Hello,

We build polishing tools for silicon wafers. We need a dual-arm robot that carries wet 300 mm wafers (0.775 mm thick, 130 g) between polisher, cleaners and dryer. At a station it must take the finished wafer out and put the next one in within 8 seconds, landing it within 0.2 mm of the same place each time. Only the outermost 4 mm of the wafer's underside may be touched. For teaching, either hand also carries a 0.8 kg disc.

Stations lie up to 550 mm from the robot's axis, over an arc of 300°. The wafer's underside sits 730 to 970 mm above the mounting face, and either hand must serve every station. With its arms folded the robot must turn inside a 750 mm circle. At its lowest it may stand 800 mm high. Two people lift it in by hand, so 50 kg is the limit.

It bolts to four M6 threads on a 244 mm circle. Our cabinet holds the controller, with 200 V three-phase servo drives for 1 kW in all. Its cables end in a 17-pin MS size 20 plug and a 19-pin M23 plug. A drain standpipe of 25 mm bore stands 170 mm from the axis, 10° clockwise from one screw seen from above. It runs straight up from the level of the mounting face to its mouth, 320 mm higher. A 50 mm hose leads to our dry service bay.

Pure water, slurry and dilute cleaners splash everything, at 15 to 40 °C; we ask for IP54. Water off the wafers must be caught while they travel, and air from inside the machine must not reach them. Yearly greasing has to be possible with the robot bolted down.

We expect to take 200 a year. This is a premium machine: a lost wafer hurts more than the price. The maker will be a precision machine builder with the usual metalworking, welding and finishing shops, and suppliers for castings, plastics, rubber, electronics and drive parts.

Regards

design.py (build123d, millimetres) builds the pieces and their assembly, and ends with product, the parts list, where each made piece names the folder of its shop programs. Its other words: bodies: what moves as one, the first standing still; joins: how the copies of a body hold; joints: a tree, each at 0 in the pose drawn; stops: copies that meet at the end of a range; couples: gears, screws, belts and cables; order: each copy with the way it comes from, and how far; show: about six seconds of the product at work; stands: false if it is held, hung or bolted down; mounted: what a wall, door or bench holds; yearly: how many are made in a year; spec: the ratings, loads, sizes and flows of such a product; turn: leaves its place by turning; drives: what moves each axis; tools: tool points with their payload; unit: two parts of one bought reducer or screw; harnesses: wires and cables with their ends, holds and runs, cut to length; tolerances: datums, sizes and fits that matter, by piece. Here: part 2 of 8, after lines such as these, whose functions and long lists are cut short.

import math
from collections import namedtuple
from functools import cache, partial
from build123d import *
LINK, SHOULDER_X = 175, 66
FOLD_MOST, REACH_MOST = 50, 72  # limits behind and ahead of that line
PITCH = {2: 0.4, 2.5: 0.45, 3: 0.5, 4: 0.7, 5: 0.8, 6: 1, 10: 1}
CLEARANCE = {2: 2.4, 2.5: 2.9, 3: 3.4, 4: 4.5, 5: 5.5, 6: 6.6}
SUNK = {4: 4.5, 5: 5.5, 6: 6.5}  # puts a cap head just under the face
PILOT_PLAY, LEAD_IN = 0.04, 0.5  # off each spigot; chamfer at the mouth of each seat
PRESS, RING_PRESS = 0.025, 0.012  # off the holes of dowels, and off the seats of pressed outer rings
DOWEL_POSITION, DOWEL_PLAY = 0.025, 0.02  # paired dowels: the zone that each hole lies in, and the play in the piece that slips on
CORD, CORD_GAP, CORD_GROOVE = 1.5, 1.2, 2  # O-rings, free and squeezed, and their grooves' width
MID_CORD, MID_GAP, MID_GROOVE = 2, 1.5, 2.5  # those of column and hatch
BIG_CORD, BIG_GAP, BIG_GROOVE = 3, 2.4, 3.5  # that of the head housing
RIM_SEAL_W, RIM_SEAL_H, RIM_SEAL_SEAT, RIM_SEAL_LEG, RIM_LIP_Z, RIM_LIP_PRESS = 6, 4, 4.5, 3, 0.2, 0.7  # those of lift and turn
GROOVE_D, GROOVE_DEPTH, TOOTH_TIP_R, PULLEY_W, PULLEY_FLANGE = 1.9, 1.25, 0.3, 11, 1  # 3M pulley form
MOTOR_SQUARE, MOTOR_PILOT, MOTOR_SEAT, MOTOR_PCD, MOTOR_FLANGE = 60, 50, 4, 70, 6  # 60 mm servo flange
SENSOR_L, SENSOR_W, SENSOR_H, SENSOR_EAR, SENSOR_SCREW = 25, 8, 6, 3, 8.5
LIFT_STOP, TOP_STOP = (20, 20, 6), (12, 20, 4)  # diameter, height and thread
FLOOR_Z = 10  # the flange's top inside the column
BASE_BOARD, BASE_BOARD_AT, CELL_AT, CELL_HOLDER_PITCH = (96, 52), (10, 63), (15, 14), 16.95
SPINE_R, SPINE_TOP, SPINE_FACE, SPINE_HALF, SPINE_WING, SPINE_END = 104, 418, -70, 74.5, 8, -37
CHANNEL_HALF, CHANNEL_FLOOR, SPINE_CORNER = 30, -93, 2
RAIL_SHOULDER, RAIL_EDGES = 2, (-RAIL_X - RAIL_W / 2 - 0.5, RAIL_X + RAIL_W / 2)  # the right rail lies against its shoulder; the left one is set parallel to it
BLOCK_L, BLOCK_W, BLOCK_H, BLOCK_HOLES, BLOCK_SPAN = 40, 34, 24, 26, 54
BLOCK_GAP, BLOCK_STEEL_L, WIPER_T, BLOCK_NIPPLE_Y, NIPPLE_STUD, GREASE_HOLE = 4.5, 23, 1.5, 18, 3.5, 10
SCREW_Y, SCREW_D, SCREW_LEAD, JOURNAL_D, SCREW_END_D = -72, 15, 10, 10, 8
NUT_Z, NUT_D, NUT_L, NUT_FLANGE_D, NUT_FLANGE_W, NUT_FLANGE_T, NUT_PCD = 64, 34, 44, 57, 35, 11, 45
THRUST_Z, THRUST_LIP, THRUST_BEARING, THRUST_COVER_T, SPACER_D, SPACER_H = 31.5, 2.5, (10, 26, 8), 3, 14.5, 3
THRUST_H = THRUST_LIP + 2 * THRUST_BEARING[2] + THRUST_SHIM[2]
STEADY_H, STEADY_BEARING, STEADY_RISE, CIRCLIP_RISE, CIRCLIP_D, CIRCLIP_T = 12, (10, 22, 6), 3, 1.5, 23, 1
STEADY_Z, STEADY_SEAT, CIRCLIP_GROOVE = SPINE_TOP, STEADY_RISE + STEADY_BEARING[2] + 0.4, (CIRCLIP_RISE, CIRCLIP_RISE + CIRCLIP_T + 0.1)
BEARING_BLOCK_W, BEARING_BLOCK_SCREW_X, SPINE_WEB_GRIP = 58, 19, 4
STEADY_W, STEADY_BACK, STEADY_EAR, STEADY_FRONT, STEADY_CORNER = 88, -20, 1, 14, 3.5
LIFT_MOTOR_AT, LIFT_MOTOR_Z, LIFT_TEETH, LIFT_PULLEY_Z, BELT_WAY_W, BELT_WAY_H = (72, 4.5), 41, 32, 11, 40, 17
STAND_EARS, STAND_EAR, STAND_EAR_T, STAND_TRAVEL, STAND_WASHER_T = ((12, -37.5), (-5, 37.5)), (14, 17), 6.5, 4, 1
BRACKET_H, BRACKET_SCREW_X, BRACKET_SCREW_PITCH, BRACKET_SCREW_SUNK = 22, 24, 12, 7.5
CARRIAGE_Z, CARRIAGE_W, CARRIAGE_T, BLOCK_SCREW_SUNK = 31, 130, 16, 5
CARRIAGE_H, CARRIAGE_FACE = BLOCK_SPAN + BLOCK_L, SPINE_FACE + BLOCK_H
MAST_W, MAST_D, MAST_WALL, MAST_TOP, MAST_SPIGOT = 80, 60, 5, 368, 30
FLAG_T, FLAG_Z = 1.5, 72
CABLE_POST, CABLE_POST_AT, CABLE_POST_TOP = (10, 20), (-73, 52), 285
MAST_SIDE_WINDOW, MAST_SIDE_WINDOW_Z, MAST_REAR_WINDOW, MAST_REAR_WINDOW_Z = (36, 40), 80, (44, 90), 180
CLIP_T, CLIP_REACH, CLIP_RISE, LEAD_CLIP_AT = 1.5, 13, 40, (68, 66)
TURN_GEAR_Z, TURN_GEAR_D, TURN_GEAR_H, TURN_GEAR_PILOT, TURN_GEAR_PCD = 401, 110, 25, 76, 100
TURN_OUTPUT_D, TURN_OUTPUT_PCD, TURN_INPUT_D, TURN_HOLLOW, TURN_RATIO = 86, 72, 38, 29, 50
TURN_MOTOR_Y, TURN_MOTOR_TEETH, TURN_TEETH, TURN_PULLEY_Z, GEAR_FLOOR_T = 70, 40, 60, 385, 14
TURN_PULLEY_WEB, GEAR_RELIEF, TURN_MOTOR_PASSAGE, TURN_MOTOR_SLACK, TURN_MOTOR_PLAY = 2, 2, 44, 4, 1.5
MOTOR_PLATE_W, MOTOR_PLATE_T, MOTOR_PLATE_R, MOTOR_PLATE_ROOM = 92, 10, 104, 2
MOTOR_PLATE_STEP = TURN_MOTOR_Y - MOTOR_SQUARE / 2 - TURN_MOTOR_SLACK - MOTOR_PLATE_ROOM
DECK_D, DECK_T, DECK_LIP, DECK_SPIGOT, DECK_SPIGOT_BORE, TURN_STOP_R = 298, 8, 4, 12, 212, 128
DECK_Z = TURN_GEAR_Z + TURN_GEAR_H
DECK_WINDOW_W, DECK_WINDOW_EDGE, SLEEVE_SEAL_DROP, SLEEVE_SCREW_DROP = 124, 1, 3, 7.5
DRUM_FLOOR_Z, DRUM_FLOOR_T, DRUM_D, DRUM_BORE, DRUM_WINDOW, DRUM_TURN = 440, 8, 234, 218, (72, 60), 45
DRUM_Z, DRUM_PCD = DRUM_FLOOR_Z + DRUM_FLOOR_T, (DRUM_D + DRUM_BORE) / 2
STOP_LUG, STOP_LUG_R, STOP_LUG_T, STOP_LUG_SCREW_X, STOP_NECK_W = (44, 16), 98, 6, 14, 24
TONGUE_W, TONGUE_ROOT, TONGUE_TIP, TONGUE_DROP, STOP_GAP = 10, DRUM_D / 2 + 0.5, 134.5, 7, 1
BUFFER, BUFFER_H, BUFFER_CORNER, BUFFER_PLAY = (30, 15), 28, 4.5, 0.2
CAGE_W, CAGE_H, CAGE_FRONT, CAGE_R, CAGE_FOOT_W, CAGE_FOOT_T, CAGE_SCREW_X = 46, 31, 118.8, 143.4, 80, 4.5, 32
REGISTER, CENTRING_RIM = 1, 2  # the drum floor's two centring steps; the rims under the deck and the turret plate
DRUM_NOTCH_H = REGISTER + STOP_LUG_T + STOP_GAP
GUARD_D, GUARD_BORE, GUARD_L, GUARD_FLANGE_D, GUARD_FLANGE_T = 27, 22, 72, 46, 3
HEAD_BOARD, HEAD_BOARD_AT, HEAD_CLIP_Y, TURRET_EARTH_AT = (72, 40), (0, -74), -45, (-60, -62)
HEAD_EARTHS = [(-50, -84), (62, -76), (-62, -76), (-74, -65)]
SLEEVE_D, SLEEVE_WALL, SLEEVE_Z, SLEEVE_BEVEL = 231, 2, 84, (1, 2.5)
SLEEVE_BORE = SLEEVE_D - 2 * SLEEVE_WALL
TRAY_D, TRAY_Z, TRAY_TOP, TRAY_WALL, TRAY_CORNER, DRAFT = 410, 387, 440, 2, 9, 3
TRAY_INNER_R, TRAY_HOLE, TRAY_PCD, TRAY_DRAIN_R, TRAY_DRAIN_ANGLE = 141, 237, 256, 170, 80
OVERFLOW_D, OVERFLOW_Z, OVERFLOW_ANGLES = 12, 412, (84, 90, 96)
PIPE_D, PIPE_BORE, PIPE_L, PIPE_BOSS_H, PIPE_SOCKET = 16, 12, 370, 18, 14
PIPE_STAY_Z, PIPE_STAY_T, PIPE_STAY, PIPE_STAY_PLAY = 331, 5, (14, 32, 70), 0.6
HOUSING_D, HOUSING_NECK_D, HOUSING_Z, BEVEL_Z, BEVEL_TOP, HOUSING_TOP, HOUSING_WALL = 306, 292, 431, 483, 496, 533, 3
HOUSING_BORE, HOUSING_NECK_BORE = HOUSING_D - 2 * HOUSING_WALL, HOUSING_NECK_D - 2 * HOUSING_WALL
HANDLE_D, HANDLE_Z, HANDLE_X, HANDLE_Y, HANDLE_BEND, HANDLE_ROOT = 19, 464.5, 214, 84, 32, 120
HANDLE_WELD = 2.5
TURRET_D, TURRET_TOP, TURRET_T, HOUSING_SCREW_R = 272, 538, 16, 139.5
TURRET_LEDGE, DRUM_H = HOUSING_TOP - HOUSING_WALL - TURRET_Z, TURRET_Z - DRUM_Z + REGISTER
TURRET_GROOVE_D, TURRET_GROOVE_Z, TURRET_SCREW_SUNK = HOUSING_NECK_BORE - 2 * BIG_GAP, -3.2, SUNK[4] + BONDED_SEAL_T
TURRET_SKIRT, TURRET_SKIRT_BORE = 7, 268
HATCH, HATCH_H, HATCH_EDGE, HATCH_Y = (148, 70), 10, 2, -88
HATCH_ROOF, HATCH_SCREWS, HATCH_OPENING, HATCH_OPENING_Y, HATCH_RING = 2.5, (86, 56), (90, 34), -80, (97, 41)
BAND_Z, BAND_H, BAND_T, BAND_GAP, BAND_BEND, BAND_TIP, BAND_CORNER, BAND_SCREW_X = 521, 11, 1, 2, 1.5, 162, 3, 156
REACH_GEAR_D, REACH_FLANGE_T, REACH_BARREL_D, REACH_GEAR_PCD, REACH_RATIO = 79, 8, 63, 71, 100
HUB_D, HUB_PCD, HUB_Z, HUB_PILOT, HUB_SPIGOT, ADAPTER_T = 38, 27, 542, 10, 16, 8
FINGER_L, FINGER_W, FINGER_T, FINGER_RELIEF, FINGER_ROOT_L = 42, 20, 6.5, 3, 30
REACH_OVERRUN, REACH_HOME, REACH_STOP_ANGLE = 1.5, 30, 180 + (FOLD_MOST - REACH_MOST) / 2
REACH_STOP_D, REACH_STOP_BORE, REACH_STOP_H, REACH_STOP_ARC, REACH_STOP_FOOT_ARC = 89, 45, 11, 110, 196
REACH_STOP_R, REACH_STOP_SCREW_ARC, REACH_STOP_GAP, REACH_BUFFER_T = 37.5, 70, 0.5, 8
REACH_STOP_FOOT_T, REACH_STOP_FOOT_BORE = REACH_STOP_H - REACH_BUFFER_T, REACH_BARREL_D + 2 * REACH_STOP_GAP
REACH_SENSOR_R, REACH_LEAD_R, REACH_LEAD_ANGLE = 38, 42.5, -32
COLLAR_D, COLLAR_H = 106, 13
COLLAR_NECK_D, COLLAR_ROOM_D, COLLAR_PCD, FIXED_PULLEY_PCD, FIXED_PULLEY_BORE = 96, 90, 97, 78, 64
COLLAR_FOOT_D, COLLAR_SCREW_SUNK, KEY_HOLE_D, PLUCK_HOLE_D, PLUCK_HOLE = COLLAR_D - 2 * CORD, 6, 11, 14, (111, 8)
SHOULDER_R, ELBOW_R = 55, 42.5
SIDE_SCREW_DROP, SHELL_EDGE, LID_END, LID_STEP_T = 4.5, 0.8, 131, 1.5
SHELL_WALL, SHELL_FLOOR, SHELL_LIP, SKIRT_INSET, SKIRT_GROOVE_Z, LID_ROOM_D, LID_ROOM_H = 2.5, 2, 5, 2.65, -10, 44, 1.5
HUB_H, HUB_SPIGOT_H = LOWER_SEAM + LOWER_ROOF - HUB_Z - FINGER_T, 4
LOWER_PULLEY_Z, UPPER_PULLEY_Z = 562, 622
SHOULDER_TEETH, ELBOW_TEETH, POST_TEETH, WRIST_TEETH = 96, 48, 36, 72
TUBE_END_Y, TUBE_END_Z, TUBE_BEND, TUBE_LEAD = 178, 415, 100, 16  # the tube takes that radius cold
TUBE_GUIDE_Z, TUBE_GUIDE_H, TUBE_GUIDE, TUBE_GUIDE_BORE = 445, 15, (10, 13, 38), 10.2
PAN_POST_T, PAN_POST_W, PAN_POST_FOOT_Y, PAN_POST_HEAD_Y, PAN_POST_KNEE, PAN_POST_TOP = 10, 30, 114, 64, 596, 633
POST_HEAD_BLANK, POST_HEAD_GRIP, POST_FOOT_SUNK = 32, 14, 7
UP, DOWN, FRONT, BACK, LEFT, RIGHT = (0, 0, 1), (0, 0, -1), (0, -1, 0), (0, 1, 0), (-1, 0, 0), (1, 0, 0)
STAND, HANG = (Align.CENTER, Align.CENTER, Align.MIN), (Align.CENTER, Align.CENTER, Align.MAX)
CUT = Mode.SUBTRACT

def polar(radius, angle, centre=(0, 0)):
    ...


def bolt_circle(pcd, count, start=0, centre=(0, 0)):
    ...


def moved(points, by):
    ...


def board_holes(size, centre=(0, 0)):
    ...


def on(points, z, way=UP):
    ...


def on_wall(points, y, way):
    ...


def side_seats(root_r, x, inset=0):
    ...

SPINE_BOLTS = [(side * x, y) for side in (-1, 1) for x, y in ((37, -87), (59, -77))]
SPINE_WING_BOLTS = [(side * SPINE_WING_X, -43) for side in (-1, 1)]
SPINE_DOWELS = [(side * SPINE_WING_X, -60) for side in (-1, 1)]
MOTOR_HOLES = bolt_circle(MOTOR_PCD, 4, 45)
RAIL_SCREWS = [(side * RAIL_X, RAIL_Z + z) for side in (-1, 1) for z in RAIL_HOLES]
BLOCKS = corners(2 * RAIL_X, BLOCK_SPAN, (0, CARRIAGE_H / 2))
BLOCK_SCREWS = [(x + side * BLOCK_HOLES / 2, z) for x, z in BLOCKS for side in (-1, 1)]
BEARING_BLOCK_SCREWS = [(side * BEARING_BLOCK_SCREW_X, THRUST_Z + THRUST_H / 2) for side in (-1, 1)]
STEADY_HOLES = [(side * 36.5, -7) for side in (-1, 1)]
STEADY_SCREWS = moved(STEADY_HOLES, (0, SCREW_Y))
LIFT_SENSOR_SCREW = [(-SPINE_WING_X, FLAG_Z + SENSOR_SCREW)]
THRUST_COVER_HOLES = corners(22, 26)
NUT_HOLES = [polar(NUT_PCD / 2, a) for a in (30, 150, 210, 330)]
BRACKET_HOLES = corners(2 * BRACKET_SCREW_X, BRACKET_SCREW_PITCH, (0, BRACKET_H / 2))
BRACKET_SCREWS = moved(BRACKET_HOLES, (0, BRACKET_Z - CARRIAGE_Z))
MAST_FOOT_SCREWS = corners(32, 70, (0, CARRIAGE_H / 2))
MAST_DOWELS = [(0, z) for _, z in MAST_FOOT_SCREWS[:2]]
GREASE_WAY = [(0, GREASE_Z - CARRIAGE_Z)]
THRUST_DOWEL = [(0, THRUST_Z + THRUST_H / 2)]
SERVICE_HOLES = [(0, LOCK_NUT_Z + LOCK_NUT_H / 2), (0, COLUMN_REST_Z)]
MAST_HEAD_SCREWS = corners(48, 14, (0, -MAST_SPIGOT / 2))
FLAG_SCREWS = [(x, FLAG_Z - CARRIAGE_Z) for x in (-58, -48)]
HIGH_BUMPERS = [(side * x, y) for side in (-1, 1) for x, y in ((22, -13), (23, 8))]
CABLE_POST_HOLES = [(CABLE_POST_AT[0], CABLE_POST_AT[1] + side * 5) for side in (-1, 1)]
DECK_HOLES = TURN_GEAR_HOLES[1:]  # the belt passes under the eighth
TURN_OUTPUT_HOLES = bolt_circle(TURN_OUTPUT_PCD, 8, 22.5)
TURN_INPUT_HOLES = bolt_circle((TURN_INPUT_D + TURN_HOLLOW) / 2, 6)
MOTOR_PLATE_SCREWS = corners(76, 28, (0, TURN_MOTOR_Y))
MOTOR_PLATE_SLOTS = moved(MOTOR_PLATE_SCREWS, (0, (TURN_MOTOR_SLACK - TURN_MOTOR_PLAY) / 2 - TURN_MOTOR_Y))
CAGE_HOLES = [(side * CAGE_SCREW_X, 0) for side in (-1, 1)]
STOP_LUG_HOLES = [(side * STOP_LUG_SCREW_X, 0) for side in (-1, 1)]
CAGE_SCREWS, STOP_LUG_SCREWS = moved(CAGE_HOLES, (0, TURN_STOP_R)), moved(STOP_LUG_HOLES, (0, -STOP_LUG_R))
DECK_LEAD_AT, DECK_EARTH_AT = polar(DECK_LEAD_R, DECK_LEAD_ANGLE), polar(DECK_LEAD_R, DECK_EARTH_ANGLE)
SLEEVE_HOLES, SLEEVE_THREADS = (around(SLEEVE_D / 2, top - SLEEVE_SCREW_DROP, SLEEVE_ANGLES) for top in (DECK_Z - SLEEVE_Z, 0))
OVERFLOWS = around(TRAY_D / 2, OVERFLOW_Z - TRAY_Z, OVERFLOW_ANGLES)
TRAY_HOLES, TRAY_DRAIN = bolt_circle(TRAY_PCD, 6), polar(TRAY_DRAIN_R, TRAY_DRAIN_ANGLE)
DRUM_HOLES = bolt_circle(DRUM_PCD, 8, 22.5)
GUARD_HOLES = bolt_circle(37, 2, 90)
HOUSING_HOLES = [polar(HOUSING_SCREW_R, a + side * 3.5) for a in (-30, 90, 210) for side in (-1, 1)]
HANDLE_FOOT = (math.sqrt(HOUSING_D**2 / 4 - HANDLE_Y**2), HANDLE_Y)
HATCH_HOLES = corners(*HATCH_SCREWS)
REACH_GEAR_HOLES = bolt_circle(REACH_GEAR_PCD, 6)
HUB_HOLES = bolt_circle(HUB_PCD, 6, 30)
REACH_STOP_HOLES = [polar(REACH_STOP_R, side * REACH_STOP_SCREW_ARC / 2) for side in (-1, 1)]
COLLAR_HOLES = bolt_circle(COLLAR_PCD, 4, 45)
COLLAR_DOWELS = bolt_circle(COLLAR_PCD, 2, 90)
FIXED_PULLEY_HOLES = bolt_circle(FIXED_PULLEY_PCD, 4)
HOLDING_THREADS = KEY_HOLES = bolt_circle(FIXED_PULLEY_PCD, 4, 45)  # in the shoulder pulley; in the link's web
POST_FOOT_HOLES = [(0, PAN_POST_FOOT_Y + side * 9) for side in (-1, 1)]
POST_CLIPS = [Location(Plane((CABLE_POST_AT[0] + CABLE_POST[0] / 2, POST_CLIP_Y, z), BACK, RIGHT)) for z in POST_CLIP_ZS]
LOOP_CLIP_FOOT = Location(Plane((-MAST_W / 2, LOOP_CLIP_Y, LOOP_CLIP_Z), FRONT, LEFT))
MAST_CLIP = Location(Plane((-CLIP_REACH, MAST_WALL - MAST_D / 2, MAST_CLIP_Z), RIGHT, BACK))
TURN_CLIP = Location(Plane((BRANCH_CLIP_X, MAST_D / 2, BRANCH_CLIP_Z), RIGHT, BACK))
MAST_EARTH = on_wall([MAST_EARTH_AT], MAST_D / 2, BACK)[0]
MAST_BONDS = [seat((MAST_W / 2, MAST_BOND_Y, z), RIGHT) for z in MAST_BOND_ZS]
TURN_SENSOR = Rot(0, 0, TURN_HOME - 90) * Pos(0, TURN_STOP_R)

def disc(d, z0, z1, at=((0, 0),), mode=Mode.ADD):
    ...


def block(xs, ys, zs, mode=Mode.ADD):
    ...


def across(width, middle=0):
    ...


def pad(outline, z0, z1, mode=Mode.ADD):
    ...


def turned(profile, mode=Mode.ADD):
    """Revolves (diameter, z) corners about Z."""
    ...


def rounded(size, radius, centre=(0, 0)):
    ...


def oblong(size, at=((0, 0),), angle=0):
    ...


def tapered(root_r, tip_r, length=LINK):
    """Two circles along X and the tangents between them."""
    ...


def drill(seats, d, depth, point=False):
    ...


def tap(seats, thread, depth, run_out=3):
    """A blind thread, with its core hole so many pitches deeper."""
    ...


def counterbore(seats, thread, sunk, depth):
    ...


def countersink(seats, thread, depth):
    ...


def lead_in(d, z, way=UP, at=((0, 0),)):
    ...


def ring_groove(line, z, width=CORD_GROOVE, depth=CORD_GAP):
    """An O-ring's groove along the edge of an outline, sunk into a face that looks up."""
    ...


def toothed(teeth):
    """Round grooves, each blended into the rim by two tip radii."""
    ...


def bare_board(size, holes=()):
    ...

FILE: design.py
def make_base_board():  # signal distribution and encoder backup cell
    return bare_board(BASE_BOARD, bolt_circle(CELL_HOLDER_PITCH, 2, 0, CELL_AT))


def make_head_board():  # gathers the arms' encoders and home sensors
    return bare_board(HEAD_BOARD)


# ================================================================ lift
def make_spine():
    height = SPINE_TOP - FLOOR_Z
    with BuildPart() as spine:
        with BuildSketch():
            Circle(SPINE_R)
            with Locations((0, SPINE_END)):
                Rectangle(2 * SPINE_HALF, SPINE_R, align=(Align.CENTER, Align.MAX), mode=Mode.INTERSECT)
            with Locations((0, SPINE_FACE + RAIL_SHOULDER)):
                RectangleRounded(2 * (SPINE_HALF - SPINE_WING), SPINE_R, SPINE_CORNER, align=(Align.CENTER, Align.MIN), mode=CUT)
        extrude(amount=height)
        block(RAIL_EDGES, (SPINE_FACE, 0), (0, height), CUT)
        block(across(2 * CHANNEL_HALF), (CHANNEL_FLOOR, 0), (0, height), CUT)
        tap(on(SPINE_BOLTS, 0, DOWN), 5, 13)
        tap(on(SPINE_WING_BOLTS, 0, DOWN), 4, 12)
        drill(on(SPINE_DOWELS, 0, DOWN), 4 + DOWEL_PLAY, 9, point=True)
        tap(on(STEADY_SCREWS, height), 6, 16.5)
        with Locations((0, 0, -FLOOR_Z)):
            tap(on_wall(RAIL_SCREWS, SPINE_FACE, BACK), 4, 10.5)
            bolts = on_wall(BEARING_BLOCK_SCREWS, -SPINE_R, FRONT)
            counterbore(bolts, 5, SPINE_R + CHANNEL_FLOOR - SPINE_WEB_GRIP, SPINE_R + CHANNEL_FLOOR)
            drill(on_wall(THRUST_DOWEL, CHANNEL_FLOOR, BACK), 4 - PRESS, SPINE_R + CHANNEL_FLOOR + 1)
            tap(on_wall(LIFT_SENSOR_SCREW, SPINE_END, BACK), 3, 6.5)
            # For work on belt or motor, an M5 x 30 in the lower hole locks the ball screw by a flat of its nut, and one in the upper carries the raised column
            drill(on_wall(SERVICE_HOLES, -SPINE_R, FRONT), 5, SPINE_R + CHANNEL_FLOOR)
    return spine.part


def make_thrust_block():  # screwed to the floor of the spine's channel
    back = CHANNEL_FLOOR - SCREW_Y
    with BuildPart() as housing:
        block(across(BEARING_BLOCK_W), (back, 19), (0, THRUST_H))
        tap(on_wall(moved(BEARING_BLOCK_SCREWS, (0, -THRUST_Z)), back, FRONT), 5, 13.5)
        disc(THRUST_BEARING[1], THRUST_LIP, THRUST_H, mode=CUT)
        disc(THRUST_BEARING[1] - 4, 0, THRUST_LIP, mode=CUT)
        lead_in(THRUST_BEARING[1], THRUST_H)
        tap(on(THRUST_COVER_HOLES, THRUST_H), 3, 8)
        drill(on_wall([(0, THRUST_H / 2)], back, FRONT), 4, 5.5, point=True)  # the dowel that takes the lift's weight
    return housing.part


def make_thrust_cover():
    with BuildPart() as cover:
        pad(rounded((36, 38), 4), 0, THRUST_COVER_T)
        disc(THRUST_BEARING[1] - 4, 0, THRUST_COVER_T, mode=CUT)
        countersink(on(THRUST_COVER_HOLES, THRUST_COVER_T), 3, THRUST_COVER_T)
    return cover.part


def short_spacer(shaft):
    with BuildPart() as spacer:
        disc(SPACER_D, 0, SPACER_H)
        disc(shaft + 0.1, 0, SPACER_H, mode=CUT)
    return spacer.part


def make_thrust_spacer():
    return short_spacer(JOURNAL_D)


def make_steady_block():
    """Caps the spine behind the rails, and carries the top stops. The screw's upper bearing floats in it; it is tightened with the nut run up."""
    with BuildPart() as housing:
        with BuildSketch() as outline:
            with Locations((0, STEADY_BACK)):
                Rectangle(STEADY_W, STEADY_EAR - STEADY_BACK, align=(Align.CENTER, Align.MIN))
                Rectangle(BEARING_BLOCK_W, STEADY_FRONT - STEADY_BACK, align=(Align.CENTER, Align.MIN))
            fillet(outline.vertices(), STEADY_CORNER)
        extrude(amount=STEADY_H)
        counterbore(on(STEADY_HOLES, STEADY_H), 6, SUNK[6], STEADY_H)
        disc(STEADY_BEARING[1], 0, STEADY_SEAT, mode=CUT)
        lead_in(STEADY_BEARING[1], 0, DOWN)
        disc(CIRCLIP_D, *CIRCLIP_GROOVE, mode=CUT)  # DIN 472 groove
        disc(STEADY_BEARING[1] - 4, 0, STEADY_H, mode=CUT)
        disc(TOP_STOP[2], 0, STEADY_H, HIGH_BUMPERS, CUT)
    return housing.part


def lift_belt_way():
    return oblong((MOTOR_SQUARE + BELT_WAY_W, BELT_WAY_W), [polar(MOTOR_SQUARE / 2, 225)], 45)


def motor_stand_foot():
    with BuildSketch() as foot:
        RectangleRounded(MOTOR_SQUARE, MOTOR_SQUARE, 5)
        with Locations(*STAND_EARS):
            Rectangle(*STAND_EAR)
        fillet([v for v in foot.vertices() if any(abs(v.X - x) < STAND_EAR[0] / 2 + 1 and v.Y * y > 0 for x, y in STAND_EARS)], 5)
    return foot.sketch


def make_motor_stand():  # slides on its two slotted ears to tension the belt, and stays 2.5 off the carriage at the slack end
    height = LIFT_MOTOR_Z - FLOOR_Z
    with BuildPart() as stand:
        pad(motor_stand_foot(), 0, STAND_EAR_T)
        pad(rounded((MOTOR_SQUARE, MOTOR_SQUARE), 5), 0, height)
        pad(oblong((CLEARANCE[5] + STAND_TRAVEL, CLEARANCE[5]), STAND_EARS, 90), 0, STAND_EAR_T, CUT)
        pad(lift_belt_way(), 0, BELT_WAY_H, CUT)
        disc(BELT_WAY_W, 0, height, mode=CUT)
        disc(MOTOR_PILOT, height - MOTOR_SEAT, height, mode=CUT)
        lead_in(MOTOR_PILOT, height)
        disc(5 - PITCH[5], 0, height, MOTOR_HOLES, CUT)
        drill(on(MOTOR_HOLES, height), 5, height - BELT_WAY_H)
    return stand.part


def make_nut_bracket():
    face = CARRIAGE_FACE - SCREW_Y
    with BuildPart() as bracket:
        block(across(BEARING_BLOCK_W - 1), (-19.5, face), (0, BRACKET_H))
        disc(NUT_D + 0.2, 0, BRACKET_H, mode=CUT)
        lead_in(NUT_D + 0.2, 0, DOWN)
        tap(on(NUT_HOLES, 0, DOWN), 5, 10.5)
        tap(on_wall(BRACKET_HOLES, face, BACK), 5, 9)
    return bracket.part


def block_screw_pockets():
    return oblong((BLOCK_HOLES + 19, 9), [(x + math.copysign(5, x), z) for x, z in BLOCKS])


def make_carriage():
    with BuildPart() as carriage:
        block(across(CARRIAGE_W), (0, CARRIAGE_T), (0, CARRIAGE_H))
        chamfer(carriage.edges().filter_by(Axis.Y), 3)
        drill(on_wall(BLOCK_SCREWS, CARRIAGE_T, BACK), CLEARANCE[4], CARRIAGE_T)
        extrude(Plane.XZ.offset(-CARRIAGE_T) * block_screw_pockets(), BLOCK_SCREW_SUNK, mode=CUT)
        drill(on_wall(MAST_DOWELS, CARRIAGE_T, BACK), 5 - PRESS, CARRIAGE_T)
        drill(on_wall(GREASE_WAY, CARRIAGE_T, BACK), GREASE_HOLE, CARRIAGE_T)
        counterbore(on_wall(BRACKET_SCREWS, CARRIAGE_T, BACK), 5, BRACKET_SCREW_SUNK, CARRIAGE_T)
        drill(on_wall(MAST_FOOT_SCREWS, CARRIAGE_T, BACK), 6, CARRIAGE_T)
        tap(on_wall(FLAG_SCREWS, CARRIAGE_T, BACK), 3, 8)
    return carriage.part


def make_lift_flag():
    with BuildPart() as flag:
        pad(rounded((32, 12), 2, (-SPINE_HALF + 16 - FLAG_SCREWS[0][0], 0)), 0, FLAG_T)
        disc(CLEARANCE[3], 0, FLAG_T, [(x - FLAG_SCREWS[0][0], 0) for x, _ in FLAG_SCREWS], CUT)
    return flag.part


def make_cable_post():  # holds the fixed end of the lift's cable loop
    with BuildPart() as post:
        block(across(CABLE_POST[0]), across(CABLE_POST[1]), (0, CABLE_POST_TOP - FLOOR_Z))
        with Locations((-CABLE_POST_AT[0], -CABLE_POST_AT[1], -FLOOR_Z)):
            tap(on(CABLE_POST_HOLES, FLOOR_Z, DOWN), 4, 11.5)
            drill(POST_CLIPS, 4, CABLE_POST[0])
    return post.part


def make_mast():  # box section; the harness climbs inside it
    height = MAST_TOP - CARRIAGE_Z
    with BuildPart() as mast:
        with BuildSketch():
            Rectangle(MAST_W, MAST_D)
            Rectangle(MAST_W - 2 * MAST_WALL, MAST_D - 2 * MAST_WALL, mode=CUT)
        extrude(amount=height)
        bolts = MAST_FOOT_SCREWS + [(x, height + z) for x, z in MAST_HEAD_SCREWS]
        drill(on_wall(bolts, -MAST_D / 2, FRONT), CLEARANCE[6], MAST_WALL)
        drill(on_wall(MAST_DOWELS, -MAST_D / 2, FRONT), 5 + DOWEL_PLAY, MAST_WALL)
        drill(on_wall(MAST_FOOT_SCREWS, MAST_D / 2, BACK), 12, MAST_WALL)
        drill(on_wall(GREASE_WAY, MAST_D / 2, BACK), GREASE_HOLE, MAST_D)  # a grease gun reaches the ball nut through it
        lowered = Pos(0, 0, -CARRIAGE_Z)
        drill([lowered * place for place in (LOOP_CLIP_FOOT, MAST_CLIP, TURN_CLIP, MAST_EARTH, *MAST_BONDS)], 4, MAST_WALL)
        extrude(Plane.XZ.offset(-MAST_D / 2) * rounded(MAST_REAR_WINDOW, 10, (0, MAST_REAR_WINDOW_Z - CARRIAGE_Z)), MAST_WALL, mode=CUT)
        extrude(Plane.YZ.offset(-MAST_W / 2) * rounded(MAST_SIDE_WINDOW, 6, (0, MAST_SIDE_WINDOW_Z - CARRIAGE_Z)), MAST_WALL, mode=CUT)
    return mast.part


# ================================================================ turning drive, sleeve and ring tray
def turn_belt_room():
    return Rot(0, 0, 90) * tapered(33, 24, TURN_MOTOR_Y)


def make_gear_housing():  # its belt is tensioned from below, but a new one needs head, deck and gear lifted off
    height = TURN_GEAR_Z - MAST_TOP
    with BuildPart() as housing:
        with BuildSketch() as outline:
            Circle(TURN_GEAR_D / 2)
            Rectangle(MOTOR_PLATE_W, 2 * TURN_MOTOR_Y, align=(Align.CENTER, Align.MIN))
            Circle(MOTOR_PLATE_R, mode=Mode.INTERSECT)
            fillet(outline.vertices().filter_by_position(Axis.Y, TURN_MOTOR_Y, 2 * TURN_MOTOR_Y), 8)
            fillet(outline.vertices().filter_by_position(Axis.Y, 1, TURN_MOTOR_Y), 12)
        extrude(amount=height)
        pad(rounded((MAST_W - 2 * MAST_WALL - 0.6, MAST_D - 2 * MAST_WALL - 0.6), 3, (0, -0.3)), -MAST_SPIGOT, 0)
        disc(TURN_GEAR_PILOT, GEAR_FLOOR_T, height, mode=CUT)
        lead_in(TURN_GEAR_PILOT, height)
        pad(turn_belt_room(), GEAR_FLOOR_T, height, CUT)
        disc(TURN_HOLLOW + 3, -MAST_SPIGOT, height, mode=CUT)
        disc(TURN_INPUT_D + 4, GEAR_FLOOR_T - GEAR_RELIEF, height, mode=CUT)
        # The motor goes in nearer the gear, into the belt's slack loop, which lies open to view; then its plate is drawn out to tension it
        middle = [(0, TURN_MOTOR_Y - TURN_MOTOR_SLACK / 2)]
        pad(oblong((TURN_MOTOR_PASSAGE + TURN_MOTOR_SLACK, TURN_MOTOR_PASSAGE), middle, 90), 0, height, CUT)
        block(across(TURN_GEAR_D), (MOTOR_PLATE_STEP, 2 * TURN_MOTOR_Y), (0, MOTOR_PLATE_T), CUT)
        tap(on(MOTOR_PLATE_SCREWS, MOTOR_PLATE_T, DOWN), 5, 10.5)
        tap(on(DECK_HOLES, height), 4, 13)
        tap(on_wall(MAST_HEAD_SCREWS, MAST_WALL - MAST_D / 2, FRONT), 6, 12.5)
    return housing.part


def make_turn_motor_plate():  # centres the motor, and slides with it under the gear housing, on four clamped slots
    with BuildPart() as plate:
        with BuildSketch() as outline:
            with Locations((0, -MOTOR_SQUARE / 2)):
                Rectangle(MOTOR_PLATE_W, 2 * MOTOR_SQUARE, align=(Align.CENTER, Align.MIN))
            with Locations((0, -TURN_MOTOR_Y)):
                Circle(MOTOR_PLATE_R, mode=Mode.INTERSECT)
            fillet(outline.vertices(), 8)
        extrude(amount=MOTOR_PLATE_T)
        disc(MOTOR_PILOT, 0, MOTOR_PLATE_T, mode=CUT)
        lead_in(MOTOR_PILOT, 0, DOWN)
        disc(5, 0, MOTOR_PLATE_T, MOTOR_HOLES, CUT)
        pad(oblong((CLEARANCE[5] + TURN_MOTOR_SLACK + TURN_MOTOR_PLAY, CLEARANCE[5]), MOTOR_PLATE_SLOTS, 90), 0, MOTOR_PLATE_T, CUT)
    return plate.part


def make_turn_pulley():
    with BuildPart() as pulley:
        pad(toothed(TURN_TEETH), 0, PULLEY_W)
        disc(TURN_HOLLOW - 0.5, 0, PULLEY_W, mode=CUT)
        disc(TURN_INPUT_D, TURN_PULLEY_WEB, PULLEY_W, mode=CUT)
        lead_in(TURN_INPUT_D, PULLEY_W)
        disc(CLEARANCE[2.5], 0, TURN_PULLEY_WEB, TURN_INPUT_HOLES, CUT)
    return pulley.part


def deck_window():
    """The rails' ends and the steady block stand in it when the lift is down."""
    with BuildSketch() as window:
        Circle(DECK_SPIGOT_BORE / 2 - DECK_WINDOW_EDGE)
        with Locations((0, -TURN_GEAR_D / 2 - DECK_WINDOW_EDGE)):
            Rectangle(DECK_WINDOW_W, DECK_D, align=(Align.CENTER, Align.MAX), mode=Mode.INTERSECT)
        fillet(window.vertices(), 6.5)
    return window.sketch


def make_deck():
    """Its rim runs inside the head housing as a labyrinth against splashes, and carries the turn seal; an O-ring seals the sleeve."""
    spigot, bore, gear, seal = SLEEVE_BORE - 0.1, TURN_OUTPUT_D + 2, TURN_GEAR_D + PILOT_PLAY, HOUSING_BORE - 2 * RIM_SEAL_SEAT
    root, (low, high) = SLEEVE_BORE - 2 * MID_GAP, across(MID_GROOVE, -SLEEVE_SEAL_DROP)
    with BuildPart() as deck:
        turned([(bore, 0), (gear, 0), (gear, LEAD_IN - CENTRING_RIM), (gear + 2 * LEAD_IN, -CENTRING_RIM), (gear + 8, -CENTRING_RIM), (gear + 12, 0),
                (DECK_SPIGOT_BORE, 0), (DECK_SPIGOT_BORE, -DECK_SPIGOT), (spigot - 2, -DECK_SPIGOT), (spigot, 2 - DECK_SPIGOT),
                (spigot, low), (root, low), (root, high), (spigot, high),
                (spigot, 0), (DECK_D - 3, 0), (DECK_D, 1.5), (DECK_D, DECK_T + DECK_LIP), (seal, DECK_T + DECK_LIP), (seal, DECK_T), (bore, DECK_T)])
        pad(deck_window(), -CENTRING_RIM, DECK_T, CUT)
        counterbore(on(DECK_HOLES, DECK_T), 4, SUNK[4], DECK_T)
        drill(SLEEVE_THREADS, 3, 11)
        disc(4, 0, DECK_T, [*TRAY_HOLES, DECK_EARTH_AT], CUT)
        disc(6, 0, DECK_T, CAGE_SCREWS, CUT)
        drill([TURN_SENSOR * Pos(SENSOR_SCREW, 0, DECK_T)], 3, DECK_T)
        disc(16, 0, DECK_T, [DECK_LEAD_AT], CUT)  # passes the home sensor's plug and the earth wire
    return deck.part


CAGE_SLOT = (DRUM_Z - TONGUE_DROP - STOP_GAP - DECK_Z - DECK_T, DRUM_Z + STOP_LUG_T + STOP_GAP - DECK_Z - DECK_T)

def make_buffer_cage():  # holds the turn buffer on the deck; the stop lug's tongue enters its slot from either side
    front, back = CAGE_FRONT - TURN_STOP_R, CAGE_R - TURN_STOP_R
    room = [side + BUFFER_PLAY for side in BUFFER]
    with BuildPart() as cage:
        block(across(CAGE_FOOT_W), (front, back), (0, CAGE_FOOT_T))
        block(across(CAGE_W), (front, back), (0, CAGE_H))
        disc(2 * CAGE_R, 0, CAGE_H, [(0, -TURN_STOP_R)], Mode.INTERSECT)
        pad(rounded(room, BUFFER_CORNER), 0, BUFFER_H + BUFFER_PLAY, CUT)
        block(across(CAGE_W), (front, room[1] / 2), CAGE_SLOT, CUT)
        countersink(on(CAGE_HOLES, CAGE_FOOT_T), 6, CAGE_FOOT_T)
    return cage.part


def make_turn_buffer():  # 90 Shore A: it stops the head from full speed (9 J) in about 7.5 mm, with 2.4 kN
    with BuildPart() as buffer:
        pad(rounded(BUFFER, BUFFER_CORNER), 0, BUFFER_H)
    return buffer.part


def make_sleeve():
    """Turned from tube, and honed for the lift seal; it rises with the head and sheds water past the column. Unscrewed, it slides down off the turn motor."""
    height, (inset, rise) = DECK_Z - SLEEVE_Z, SLEEVE_BEVEL
    with BuildPart() as sleeve:
        turned([(SLEEVE_BORE + 2 * LEAD_IN, 0), (SLEEVE_D - 2 * inset, 0), (SLEEVE_D, rise), (SLEEVE_D, height),
                (SLEEVE_BORE + 2 * LEAD_IN, height), (SLEEVE_BORE, height - LEAD_IN), (SLEEVE_BORE, rise)])
        drill(SLEEVE_HOLES, CLEARANCE[3], 2 * SLEEVE_WALL)
    return sleeve.part


def make_pipe_stay():  # takes knocks on the drain pipe off the tray's floor
    with BuildPart() as stay:
        pad(Rot(0, 0, 180) * tapered(*PIPE_STAY), 0, PIPE_STAY_T)
        disc(SLEEVE_D, 0, PIPE_STAY_T, [(-TRAY_DRAIN_R, 0)], CUT)
        disc(PIPE_D + PIPE_STAY_PLAY, 0, PIPE_STAY_T, mode=CUT)
    return stay.part


def tray_form(inset, top):
    """The ring tray as a solid up to that height, so far inside its skin."""
    slope, shelf = math.tan(math.radians(DRAFT)), DECK_Z - TRAY_Z - TRAY_WALL + inset
    outer, inner = TRAY_D / 2 - inset - (TRAY_TOP - TRAY_Z) * slope, TRAY_INNER_R - TRAY_WALL + inset + (DECK_Z - TRAY_Z) * slope
    with BuildPart() as form:
        with BuildSketch(Plane.XZ) as section:
            Polygon((0, top), (0, shelf), (inner - shelf * slope, shelf), (inner - inset * slope, inset), (outer + inset * slope, inset),
                    (outer + top * slope, top), align=None)
            for level, radius in ((inset, TRAY_CORNER - inset), (shelf, 3 + inset)):
                fillet([v for v in section.vertices() if abs(v.Y - level) < 0.01 and v.X > 0], radius)
        revolve(axis=Axis.Z)
    return form.part


def make_ring_tray():
    """If its drain blocks, it spills outward through three holes at the rear, whose sills lie 20 below the shelf, into the host's trough."""
    rim, shelf, wall = TRAY_TOP - TRAY_Z, DECK_Z - TRAY_Z, TRAY_WALL
    with BuildPart() as tray:
        add(tray_form(0, rim))
        add(tray_form(wall, rim + 1), mode=CUT)
        disc(TRAY_HOLE, 0, rim, mode=CUT)
        drill(on(TRAY_HOLES, shelf), 5, wall)
        drill(on([TRAY_DRAIN], wall), PIPE_D, wall)
        drill(OVERFLOWS, OVERFLOW_D, 3 * wall)
    return tray.part


def make_tray_drain_boss():
    with BuildPart() as boss:
        turned([(PIPE_BORE, TRAY_WALL), (PIPE_D - 0.1, TRAY_WALL), (PIPE_D - 0.1, 0), (32, 0), (32, -3), (24, -3), (24, -PIPE_BOSS_H),
                (PIPE_D + 0.1, -PIPE_BOSS_H), (PIPE_D + 0.1, PIPE_SOCKET - PIPE_BOSS_H), (PIPE_BORE, PIPE_SOCKET - PIPE_BOSS_H)])
    return boss.part


def make_tray_drain_pipe():  # longer below its stay than the lift's stroke, so it never leaves the standpipe of the host's trough
    with BuildPart() as pipe:
        disc(PIPE_D, -PIPE_L, 0)
        disc(PIPE_BORE, -PIPE_L, 0, mode=CUT)
    return pipe.part


# ================================================================ head
def make_drum_floor():
    spigot, ledge = DRUM_BORE - PILOT_PLAY, DRUM_FLOOR_T - REGISTER
    with BuildPart() as floor:
        turned([(GUARD_D, REGISTER), (TURN_OUTPUT_D, REGISTER), (TURN_OUTPUT_D, 0), (DRUM_D, 0), (DRUM_D, ledge), (spigot, ledge),
                (spigot, DRUM_FLOOR_T), (GUARD_D, DRUM_FLOOR_T)])
        countersink(on(TURN_OUTPUT_HOLES, DRUM_FLOOR_T), 5, DRUM_FLOOR_T)
        countersink(on(DRUM_HOLES, 0, DOWN), 3, DRUM_FLOOR_T)
        disc(3, 0, DRUM_FLOOR_T, GUARD_HOLES + board_holes(HEAD_BOARD, HEAD_BOARD_AT), CUT)
        disc(4, 0, DRUM_FLOOR_T, [(-CLIP_REACH, HEAD_CLIP_Y), *HEAD_EARTHS], CUT)
        disc(6, 0, DRUM_FLOOR_T, STOP_LUG_SCREWS, CUT)
    return floor.part


def make_stop_lug():  # its tongue passes over the home sensor, and meets the buffer just past each end of the turn
    root, tip = STOP_LUG_R - TONGUE_ROOT, STOP_LUG_R - TONGUE_TIP
    with BuildPart() as lug:
        with BuildSketch() as outline:
            Rectangle(*STOP_LUG)
            Rectangle(STOP_NECK_W, -root - 3, align=(Align.CENTER, Align.MAX))
            Rectangle(TONGUE_W, -tip, align=(Align.CENTER, Align.MAX))
            fillet(outline.vertices().filter_by_position(Axis.Y, root, STOP_LUG[1]), 3)
        extrude(amount=STOP_LUG_T)
        block(across(TONGUE_W), (tip, root), (-TONGUE_DROP, 0))
        countersink(on(STOP_LUG_HOLES, STOP_LUG_T), 6, STOP_LUG_T)
    return lug.part


def drum_window():
    return rounded(DRUM_WINDOW, 12, (0, DRUM_H / 2))


def drum_notch():
    return Rot(0, 0, -DRUM_TURN) * rounded((STOP_NECK_W + 2 * STOP_GAP, 30), 6, (0, -DRUM_PCD / 2))


def make_drum():  # a hand reaches the reach motors' plugs through the front windows
    with BuildPart() as drum:
        disc(DRUM_D, 0, DRUM_H)
        disc(DRUM_BORE, 0, DRUM_H, mode=CUT)
        for plane in (Plane.XZ, Plane.YZ):
            extrude(plane * drum_window(), DRUM_D / 2, both=True, mode=CUT)
        pad(drum_notch(), 0, DRUM_NOTCH_H, CUT)
        tap(on(DRUM_HOLES, 0, DOWN), 3, 10)
        tap(on(DRUM_HOLES, DRUM_H), 4, 10)
    return drum.part


def make_cable_tube():  # keeps the harness off the gear's fast input shaft
    tube = GUARD_D - 0.1
    with BuildPart() as guard:
        turned([(GUARD_BORE + 2, -GUARD_L), (tube, -GUARD_L), (tube, 0), (GUARD_FLANGE_D, 0), (GUARD_FLANGE_D, GUARD_FLANGE_T),
                (GUARD_BORE + 4, GUARD_FLANGE_T), (GUARD_BORE, GUARD_FLANGE_T - 2), (GUARD_BORE, 1 - GUARD_L)])
        disc(CLEARANCE[3], 0, GUARD_FLANGE_T, GUARD_HOLES, CUT)
    return guard.part


def shoulder_point(side, radius, angle):
    """A point about the right (1) or left (-1) shoulder; the angle runs rearward from straight out."""
    x, y = polar(radius, angle, (SHOULDER_X, 0))
    return side * x, y


def reach_stop_screws(side):
    return [shoulder_point(side, REACH_STOP_R, a) for a in across(REACH_STOP_SCREW_ARC, REACH_STOP_ANGLE)]


def reach_sensor(side):
    return Pos(*shoulder_point(side, REACH_SENSOR_R, REACH_HOME)) * Rot(0, 0, 90 + side * REACH_HOME)


def hatch_ring_line():
    return oblong(HATCH_RING, [(0, HATCH_OPENING_Y)])


def make_turret_plate():
    ledge, flange, drum = TURRET_LEDGE, HOUSING_NECK_BORE - 0.2, DRUM_D + 2 * PILOT_PLAY
    low, high = across(BIG_GROOVE, TURRET_GROOVE_Z)
    with BuildPart() as plate:
        turned([(0, 0), (drum, 0), (drum, LEAD_IN - CENTRING_RIM), (drum + 2 * LEAD_IN, -CENTRING_RIM),
                (TURRET_SKIRT_BORE, -CENTRING_RIM), (TURRET_SKIRT_BORE, -TURRET_SKIRT), (flange, -TURRET_SKIRT),
                (flange, low), (TURRET_GROOVE_D, low), (TURRET_GROOVE_D, high), (flange, high), (flange, ledge - 0.5),
                (flange - 1, ledge), (TURRET_D, ledge), (TURRET_D, TURRET_T - 0.5), (TURRET_D - 1, TURRET_T), (0, TURRET_T)])
        tap(on(HOUSING_HOLES, ledge), 3, 6)
        # Seats of the drum, the post and both reach drives
        counterbore(on(DRUM_HOLES, TURRET_T), 4, TURRET_SCREW_SUNK, TURRET_T)
        counterbore(on(POST_FOOT_HOLES, -CENTRING_RIM, DOWN), 5, CENTRING_RIM + POST_FOOT_SUNK, CENTRING_RIM + TURRET_T)
        drill(on([(0, PAN_POST_FOOT_Y)], TURRET_T), 3 - PRESS, 7, point=True)
        pad(oblong(HATCH_OPENING, [(0, HATCH_OPENING_Y)]), 0, TURRET_T, CUT)
        ring_groove(hatch_ring_line(), TURRET_T, MID_GROOVE, MID_GAP)
        tap(on([TURRET_EARTH_AT], 0, DOWN), 4, 7)
        with Locations((0, HATCH_Y)):
            tap(on(HATCH_HOLES, TURRET_T), 4, 8)
        with Locations((SHOULDER_X, 0), (-SHOULDER_X, 0)):
            disc(REACH_BARREL_D, 0, TURRET_T, mode=CUT)
            lead_in(REACH_BARREL_D, 0, DOWN)
            drill(on(COLLAR_DOWELS, TURRET_T), 3 - PRESS, 7, point=True)
            tap(on(REACH_GEAR_HOLES, 0, DOWN), 4, 10)
            counterbore(on(COLLAR_HOLES, 0, DOWN), 4, COLLAR_SCREW_SUNK, TURRET_T)
        for side in (1, -1):
            tap([reach_sensor(side) * Pos(SENSOR_SCREW, 0, TURRET_T)], 3, 7)
            disc(6, 0, TURRET_T, reach_stop_screws(side), CUT)
            disc(4, 0, TURRET_T, [shoulder_point(side, REACH_LEAD_R, REACH_LEAD_ANGLE)], CUT)
    return plate.part


def make_head_housing():
    bevel, neck, top, wall = BEVEL_Z - HOUSING_Z, BEVEL_TOP - HOUSING_Z, HOUSING_TOP - HOUSING_Z, HOUSING_WALL
    with BuildPart() as housing:
        turned([(HOUSING_BORE, 0), (HOUSING_D - 1, 0), (HOUSING_D, 0.5), (HOUSING_D, bevel), (HOUSING_NECK_D, neck), (HOUSING_NECK_D, top - 0.5),
                (HOUSING_NECK_D - 1, top), (TURRET_D + 0.6, top), (TURRET_D + 0.6, top - wall), (HOUSING_NECK_BORE, top - wall),
                (HOUSING_NECK_BORE, neck - 1), (HOUSING_BORE, bevel - 1)])
        drill(on(HOUSING_HOLES, top), CLEARANCE[3], wall)
    return housing.part


def make_handle():
    reach = HANDLE_X - HANDLE_ROOT
    with BuildPart() as handle:
        with BuildLine():
            FilletPolyline((0, -HANDLE_Y), (reach, -HANDLE_Y), (reach, HANDLE_Y), (0, HANDLE_Y), radius=HANDLE_BEND)
        with BuildSketch(Plane.YZ), Locations((-HANDLE_Y, 0)):
            Circle(HANDLE_D / 2)
        sweep()
        disc(HOUSING_D, -HANDLE_D, HANDLE_D, [(-HANDLE_ROOT, 0)], CUT)  # ends coped to the housing
    return handle.part


def make_handle_weld():
    """The fillet round one root of a handle; the origin is where the leg's axis meets the housing."""
    with BuildPart() as joint:
        disc(HOUSING_D, -HANDLE_D, HANDLE_D, [(-HANDLE_FOOT[0], -HANDLE_FOOT[1])])
        Cylinder(HANDLE_D / 2, 2 * HANDLE_D, rotation=(0, 90, 0))
    with BuildPart() as bead:
        add(joint.part)
        chamfer(bead.edges().filter_by(GeomType.BSPLINE), HANDLE_WELD)
        add(joint.part, mode=CUT)
    return bead.part


def make_tube_guide():  # welded to the housing's rear; its eye holds the drain tube's end upright over the ring tray
    with BuildPart() as guide:
        pad(Rot(0, 0, 180) * tapered(*TUBE_GUIDE), 0, TUBE_GUIDE_H)
        disc(HOUSING_D, 0, TUBE_GUIDE_H, [(-TUBE_END_Y, 0)], CUT)
        disc(TUBE_GUIDE_BORE, 0, TUBE_GUIDE_H, mode=CUT)
        lead_in(TUBE_GUIDE_BORE, TUBE_GUIDE_H)
    return guide.part


def make_hatch_cover():
    with BuildPart() as cover:
        pad(oblong(HATCH), 0, HATCH_H)
        fillet(cover.edges().group_by(Axis.Z)[-1], HATCH_EDGE)
        pad(oblong(HATCH_OPENING, [(0, HATCH_OPENING_Y - HATCH_Y)]), 0, HATCH_H - HATCH_ROOF, CUT)
        countersink(on(HATCH_HOLES, HATCH_H), 4, HATCH_H)
    return cover.part


def make_clamp_band():
    """Half a ring of strip, with a lug bent out at each end."""
    inner, lug = HOUSING_NECK_D / 2, BAND_GAP / 2
    with BuildPart() as band:
        with BuildSketch() as strip:
            Circle(inner + BAND_T)
            with Locations((0, -lug)):
                Rectangle(2 * BAND_TIP, BAND_TIP, align=(Align.CENTER, Align.MAX), mode=Mode.INTERSECT)
                Rectangle(2 * BAND_TIP, BAND_T, align=(Align.CENTER, Align.MAX))
            Circle(inner, mode=CUT)
            for y, radius in ((-lug - BAND_T, BAND_BEND), (-lug, BAND_BEND + BAND_T)):
                fillet([v for v in strip.vertices() if abs(v.Y - y) < 0.01 and abs(v.X) < BAND_SCREW_X], radius)
        extrude(amount=BAND_H)
        fillet([e for e in band.edges().filter_by(Axis.Y) if abs(e.center().X) > BAND_SCREW_X], BAND_CORNER)
        drill(on_wall([(side * BAND_SCREW_X, BAND_H / 2) for side in (-1, 1)], -lug, BACK), CLEARANCE[4], BAND_T)
    return band.part


def make_motor_adapter():
    with BuildPart() as adapter:
        disc(REACH_GEAR_D + 1, 0, ADAPTER_T)
        disc(MOTOR_PILOT, 0, ADAPTER_T, mode=CUT)
        lead_in(MOTOR_PILOT, 0, DOWN)
        lead_in(MOTOR_PILOT, ADAPTER_T)
        disc(5, 0, ADAPTER_T, MOTOR_HOLES, CUT)
        drill(on(REACH_GEAR_HOLES, 0, DOWN), 7.4, SUNK[4])
        disc(CLEARANCE[4], 0, ADAPTER_T, REACH_GEAR_HOLES, CUT)
    return adapter.part


def make_shoulder_collar():
    """Carries the fixed pulley; the shoulder seal runs on its neck, and an O-ring lies round its foot."""
    top, spigot, bore = LOWER_PULLEY_Z - TURRET_TOP, FIXED_PULLEY_BORE - PILOT_PLAY, FIXED_PULLEY_BORE - 5
    with BuildPart() as collar:
        turned([(COLLAR_ROOM_D, 0), (COLLAR_FOOT_D, 0), (COLLAR_FOOT_D, CORD_GAP), (COLLAR_D, CORD_GAP), (COLLAR_D, COLLAR_H - 0.5), (COLLAR_D - 1, COLLAR_H),
                (COLLAR_NECK_D, COLLAR_H), (COLLAR_NECK_D, top - 6), (COLLAR_NECK_D - 2, top - 3), (COLLAR_NECK_D - 8, top), (spigot, top),
                (spigot, top + 1.5), (spigot - 1, top + 2), (bore, top + 2), (bore, COLLAR_H - 1.5), (COLLAR_ROOM_D, COLLAR_H - 1.5)])
        tap(on(COLLAR_HOLES, 0, DOWN), 4, 7.5)
        drill(on(COLLAR_DOWELS, 0, DOWN), 3 + DOWEL_PLAY, 6, point=True)
        disc(4, COLLAR_H - 1.5, top, FIXED_PULLEY_HOLES, CUT)
    return collar.part


def make_shoulder_pulley():
    """Its belt is meshed and timed in the open link, to which two M4 service screws hold it; on the head it is screwed down through the link's key holes."""
    with BuildPart() as pulley:
        pad(toothed(SHOULDER_TEETH), 0, PULLEY_W)
        disc(FIXED_PULLEY_BORE, 0, PULLEY_W, mode=CUT)
        lead_in(FIXED_PULLEY_BORE, 0, DOWN)
        counterbore(on(FIXED_PULLEY_HOLES, PULLEY_W), 4, SUNK[4], PULLEY_W)
        disc(4, 0, PULLEY_W, HOLDING_THREADS, CUT)
    return pulley.part


def make_stop_finger():  # clamped under the hub; its tip passes over the home sensor, and its flank meets a buffer just past each end of the reach
    with BuildPart() as finger:
        with BuildSketch() as outline:
            Circle(HUB_D / 2)
            Rectangle(FINGER_L, FINGER_W, align=(Align.MIN, Align.CENTER))
            fillet(outline.vertices().filter_by_position(Axis.X, 0, HUB_D / 2), 6)
            fillet(outline.vertices().group_by(Axis.X)[-1], 3)
        extrude(amount=FINGER_T)
        block((FINGER_ROOT_L, FINGER_L), across(FINGER_W), (0, FINGER_RELIEF), CUT)
        disc(HUB_PILOT, 0, FINGER_T, mode=CUT)
        disc(CLEARANCE[5], 0, FINGER_T, HUB_HOLES, CUT)
    return finger.part


def stop_sector(bore, start, end):
    """A stretch of the ring that lies free inside the shoulder collar, between two angles."""
    with BuildSketch() as outline:
        with BuildLine():
            inner = CenterArc((0, 0), bore / 2, start, end - start)
            outer = CenterArc((0, 0), REACH_STOP_D / 2, start, end - start)
            Line(inner @ 0, outer @ 0)
            Line(inner @ 1, outer @ 1)
        make_face()
    return outline.sketch


def make_reach_stop():  # each end backs a buffer, which lies on its foot, under the shoulder collar's roof; it clears the gear's barrel
    with BuildPart() as stop:
        pad(stop_sector(REACH_STOP_BORE, *across(REACH_STOP_ARC)), 0, REACH_STOP_H)
        disc(REACH_STOP_FOOT_BORE, 0, REACH_STOP_FOOT_T + REACH_STOP_GAP, mode=CUT)
        pad(stop_sector(REACH_STOP_FOOT_BORE, *across(REACH_STOP_FOOT_ARC)), 0, REACH_STOP_FOOT_T)
        counterbore(on(REACH_STOP_HOLES, REACH_STOP_H), 6, SUNK[6], REACH_STOP_H)
    return stop.part


def make_reach_buffer():  # 90 Shore A; the stop finger's flank meets its free end squarely
    finger = 180 - (FOLD_MOST + REACH_MOST) / 2 - REACH_OVERRUN
    with BuildPart() as buffer:
        pad(stop_sector(REACH_STOP_BORE, REACH_STOP_ARC / 2, finger), 0, REACH_BUFFER_T)
        Box(2 * REACH_STOP_D, FINGER_W, REACH_BUFFER_T, rotation=(0, 0, finger), align=STAND, mode=CUT)
    return buffer.part


def make_shoulder_hub():  # bolted through, between the gear's output and the link
    with BuildPart() as hub:
        disc(HUB_D, 0, HUB_H)
        disc(HUB_PILOT - PILOT_PLAY, -FINGER_T - 3, 0)
        disc(HUB_SPIGOT - PILOT_PLAY, HUB_H, HUB_H + HUB_SPIGOT_H)
        chamfer(hub.edges().group_by(Axis.Z)[0] + hub.edges().group_by(Axis.Z)[-1], 0.5)
        disc(CLEARANCE[5], 0, HUB_H, HUB_HOLES, CUT)
    return hub.part


# ================================================================ arms
def link_outline(root_r, inset=0):
    return tapered(root_r - inset, ELBOW_R - inset)


def link_body(root_r, height, skirt, screw_x, lid_screws):
    """The band that shows, the skirt that the tray slips over, and the threads of tray and lid; z = 0 is the seam."""
    pad(link_outline(root_r), 0, height)
    pad(link_outline(root_r, SKIRT_INSET), -skirt, 0)
    tap(side_seats(root_r, screw_x, SKIRT_INSET), 3, 4.2, run_out=2)
    tap(on(lid_screws, height), 3, 8)


def link_tray(root_r, height, floor, screw_x):
    pad(link_outline(root_r), -height, 0)
    chamfer(edges().group_by(Axis.Z)[0], SHELL_EDGE)
    pad(link_outline(root_r, SHELL_WALL), floor - height, 0, CUT)
    countersink(side_seats(root_r, screw_x), 3, SHELL_WALL)
